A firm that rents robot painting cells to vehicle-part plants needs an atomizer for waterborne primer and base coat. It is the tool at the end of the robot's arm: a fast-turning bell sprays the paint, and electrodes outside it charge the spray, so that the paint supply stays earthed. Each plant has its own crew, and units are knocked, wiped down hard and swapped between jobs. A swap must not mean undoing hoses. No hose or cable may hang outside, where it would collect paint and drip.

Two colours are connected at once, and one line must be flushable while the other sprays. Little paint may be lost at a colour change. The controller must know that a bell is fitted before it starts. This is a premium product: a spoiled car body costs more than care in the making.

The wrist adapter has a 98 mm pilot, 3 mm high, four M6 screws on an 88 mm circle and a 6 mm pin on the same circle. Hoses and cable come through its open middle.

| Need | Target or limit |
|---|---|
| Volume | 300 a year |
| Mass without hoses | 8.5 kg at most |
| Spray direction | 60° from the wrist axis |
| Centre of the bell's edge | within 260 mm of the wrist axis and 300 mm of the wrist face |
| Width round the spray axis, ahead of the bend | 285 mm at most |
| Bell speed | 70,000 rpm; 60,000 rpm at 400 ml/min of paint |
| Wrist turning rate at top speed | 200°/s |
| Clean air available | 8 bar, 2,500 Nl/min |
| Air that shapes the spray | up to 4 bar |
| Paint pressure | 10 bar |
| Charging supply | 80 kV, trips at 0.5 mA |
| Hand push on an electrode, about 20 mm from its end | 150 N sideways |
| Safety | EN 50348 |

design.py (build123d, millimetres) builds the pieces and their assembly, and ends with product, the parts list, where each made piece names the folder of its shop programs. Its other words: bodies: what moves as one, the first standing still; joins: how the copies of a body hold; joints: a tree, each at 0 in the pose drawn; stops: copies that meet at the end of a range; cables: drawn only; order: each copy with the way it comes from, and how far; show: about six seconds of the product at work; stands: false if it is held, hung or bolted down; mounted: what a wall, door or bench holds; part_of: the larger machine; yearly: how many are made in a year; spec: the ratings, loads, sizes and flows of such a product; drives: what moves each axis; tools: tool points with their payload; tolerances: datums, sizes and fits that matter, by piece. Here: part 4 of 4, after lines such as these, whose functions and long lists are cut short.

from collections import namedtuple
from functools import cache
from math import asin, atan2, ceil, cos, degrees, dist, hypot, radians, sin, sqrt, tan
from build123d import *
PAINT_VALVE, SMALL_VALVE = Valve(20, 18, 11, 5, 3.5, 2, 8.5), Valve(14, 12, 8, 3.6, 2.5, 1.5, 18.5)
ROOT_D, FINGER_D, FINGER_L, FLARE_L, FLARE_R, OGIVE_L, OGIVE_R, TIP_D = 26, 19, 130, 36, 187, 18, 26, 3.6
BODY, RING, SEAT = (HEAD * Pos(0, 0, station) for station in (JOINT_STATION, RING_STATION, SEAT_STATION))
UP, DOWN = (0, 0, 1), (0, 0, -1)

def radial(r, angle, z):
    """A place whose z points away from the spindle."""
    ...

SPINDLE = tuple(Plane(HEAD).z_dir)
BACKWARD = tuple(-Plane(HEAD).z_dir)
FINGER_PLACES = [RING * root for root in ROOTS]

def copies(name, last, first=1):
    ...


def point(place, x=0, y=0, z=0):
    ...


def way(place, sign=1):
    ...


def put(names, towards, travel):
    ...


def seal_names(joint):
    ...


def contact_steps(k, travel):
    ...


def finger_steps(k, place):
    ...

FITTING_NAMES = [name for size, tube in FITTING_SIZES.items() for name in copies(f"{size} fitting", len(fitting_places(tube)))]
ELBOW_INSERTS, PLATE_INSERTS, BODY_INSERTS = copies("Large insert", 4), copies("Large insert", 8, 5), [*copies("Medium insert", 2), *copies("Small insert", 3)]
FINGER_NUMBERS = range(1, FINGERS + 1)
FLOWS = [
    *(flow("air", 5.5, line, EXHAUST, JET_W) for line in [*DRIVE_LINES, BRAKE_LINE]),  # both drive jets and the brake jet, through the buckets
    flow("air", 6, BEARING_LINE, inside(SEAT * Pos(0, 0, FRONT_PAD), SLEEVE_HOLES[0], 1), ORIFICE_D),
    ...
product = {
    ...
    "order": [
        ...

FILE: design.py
        # The welder stops the liner with its key midway between two fingers. Each finished electrode is tested at 100 kV.
        {"group": "electrode", "steps": [
            {"put": ["Ring liner-1"]}, put("Ring contact-1", way(RING * radial(0, 180, 0)), 28), put("Conductor-1", SPINDLE, 22), put("Charge ring-1", SPINDLE, 62),
            *(step for k in FINGER_NUMBERS for step in finger_steps(k, FINGER_PLACES[k - 1])),
            put("Flange O-ring-1", BACKWARD, 5), put("Rear nut O-ring-1", SPINDLE, 25)]},
        put("@electrode", SPINDLE, 220),
        put("Rear nut-1", SPINDLE, 150),
        {"group": "shrouds", "steps": [
            {"put": ["Inner shroud-1"]}, put("Cover O-ring-1", BACKWARD, 10), put("Shroud O-ring-1", SPINDLE, 60), put("Lip O-ring-1", SPINDLE, 8),
            put("Outer shroud-1", SPINDLE, 62), put("Cover nose O-ring-1", SPINDLE, 12)]},
        put("@shrouds", SPINDLE, 120),
        put("Outer cover-1", SPINDLE, 120),
        # The cone is finished once skirt and keeper are on; cup and deflector are then reamed as a pair. The built-up cup is balanced on an air spindle with the shaft's cone, by grinding its two planes, to BALANCE_GRADE.
        {"group": "cup", "steps": [
            {"put": ["Bell cup-1"]}, put("Cup skirt-1", BACKWARD, 45), put("Keeper-1", BACKWARD, 15), put(copies("Fine pin", 4, 2), SPINDLE, 20), put("Deflector-1", SPINDLE, 15)]},
        put("@cup", SPINDLE, 35),
        {"group": "coupling", "steps": [
            {"put": ["Coupling plate-1"]}, put(["Insulating tube-1", "Guide pin-1", "Earth post-1"], UP, 75), put("Terminal-1", UP, 25), *contact_steps(3, 15),
            put(copies("Insulator O-ring", 2), UP, 70), put(seal_names("coupling"), UP, 10),
            put([*PLATE_INSERTS, "Cable gland-1", "Earth washer-1"], DOWN, 38), put("Earth screw-1", DOWN, 38), put(FITTING_NAMES, DOWN, 38)]},
        put("@coupling", DOWN, 155),
        put("Base nut-1", DOWN, 30),
    ],
    "show": [
        {"move": {"spindle": 360}, "seconds": 1},
        {"move": {"spindle": 1080, "paint valve 1": PAINT_VALVE.stroke}, "seconds": 1.2, "steady": True},
        {"move": {"spindle": 1800, "paint valve 1": 0, "rinse valve": SMALL_VALVE.stroke, "dump valve 1": SMALL_VALVE.stroke}, "seconds": 1.2, "steady": True},
        {"move": {"spindle": 2520, "rinse valve": 0, "dump valve 1": 0, "paint valve 2": PAINT_VALVE.stroke}, "seconds": 1.2, "steady": True},
        {"move": {"spindle": 3060, "paint valve 2": 0, "rinse valve": SMALL_VALVE.stroke, "dump valve 2": SMALL_VALVE.stroke}, "seconds": 1, "steady": True},
        {"move": {"spindle": 3240, "rinse valve": 0, "dump valve 2": 0}, "seconds": 0.8},
    ],
    "spec": {"grams": 7650, "flows": FLOWS, "loads": [
        {"on": "Finger-1", "newtons": 150, "way": list(Plane(FINGER_PLACES[0]).x_dir), "at": point(FINGER_PLACES[0], z=FINGER_L - OGIVE_L)},
        {"in": "Paint tube-1", "bar": 10}, {"in": "Outer cover-1", "bar": 4}]},
}
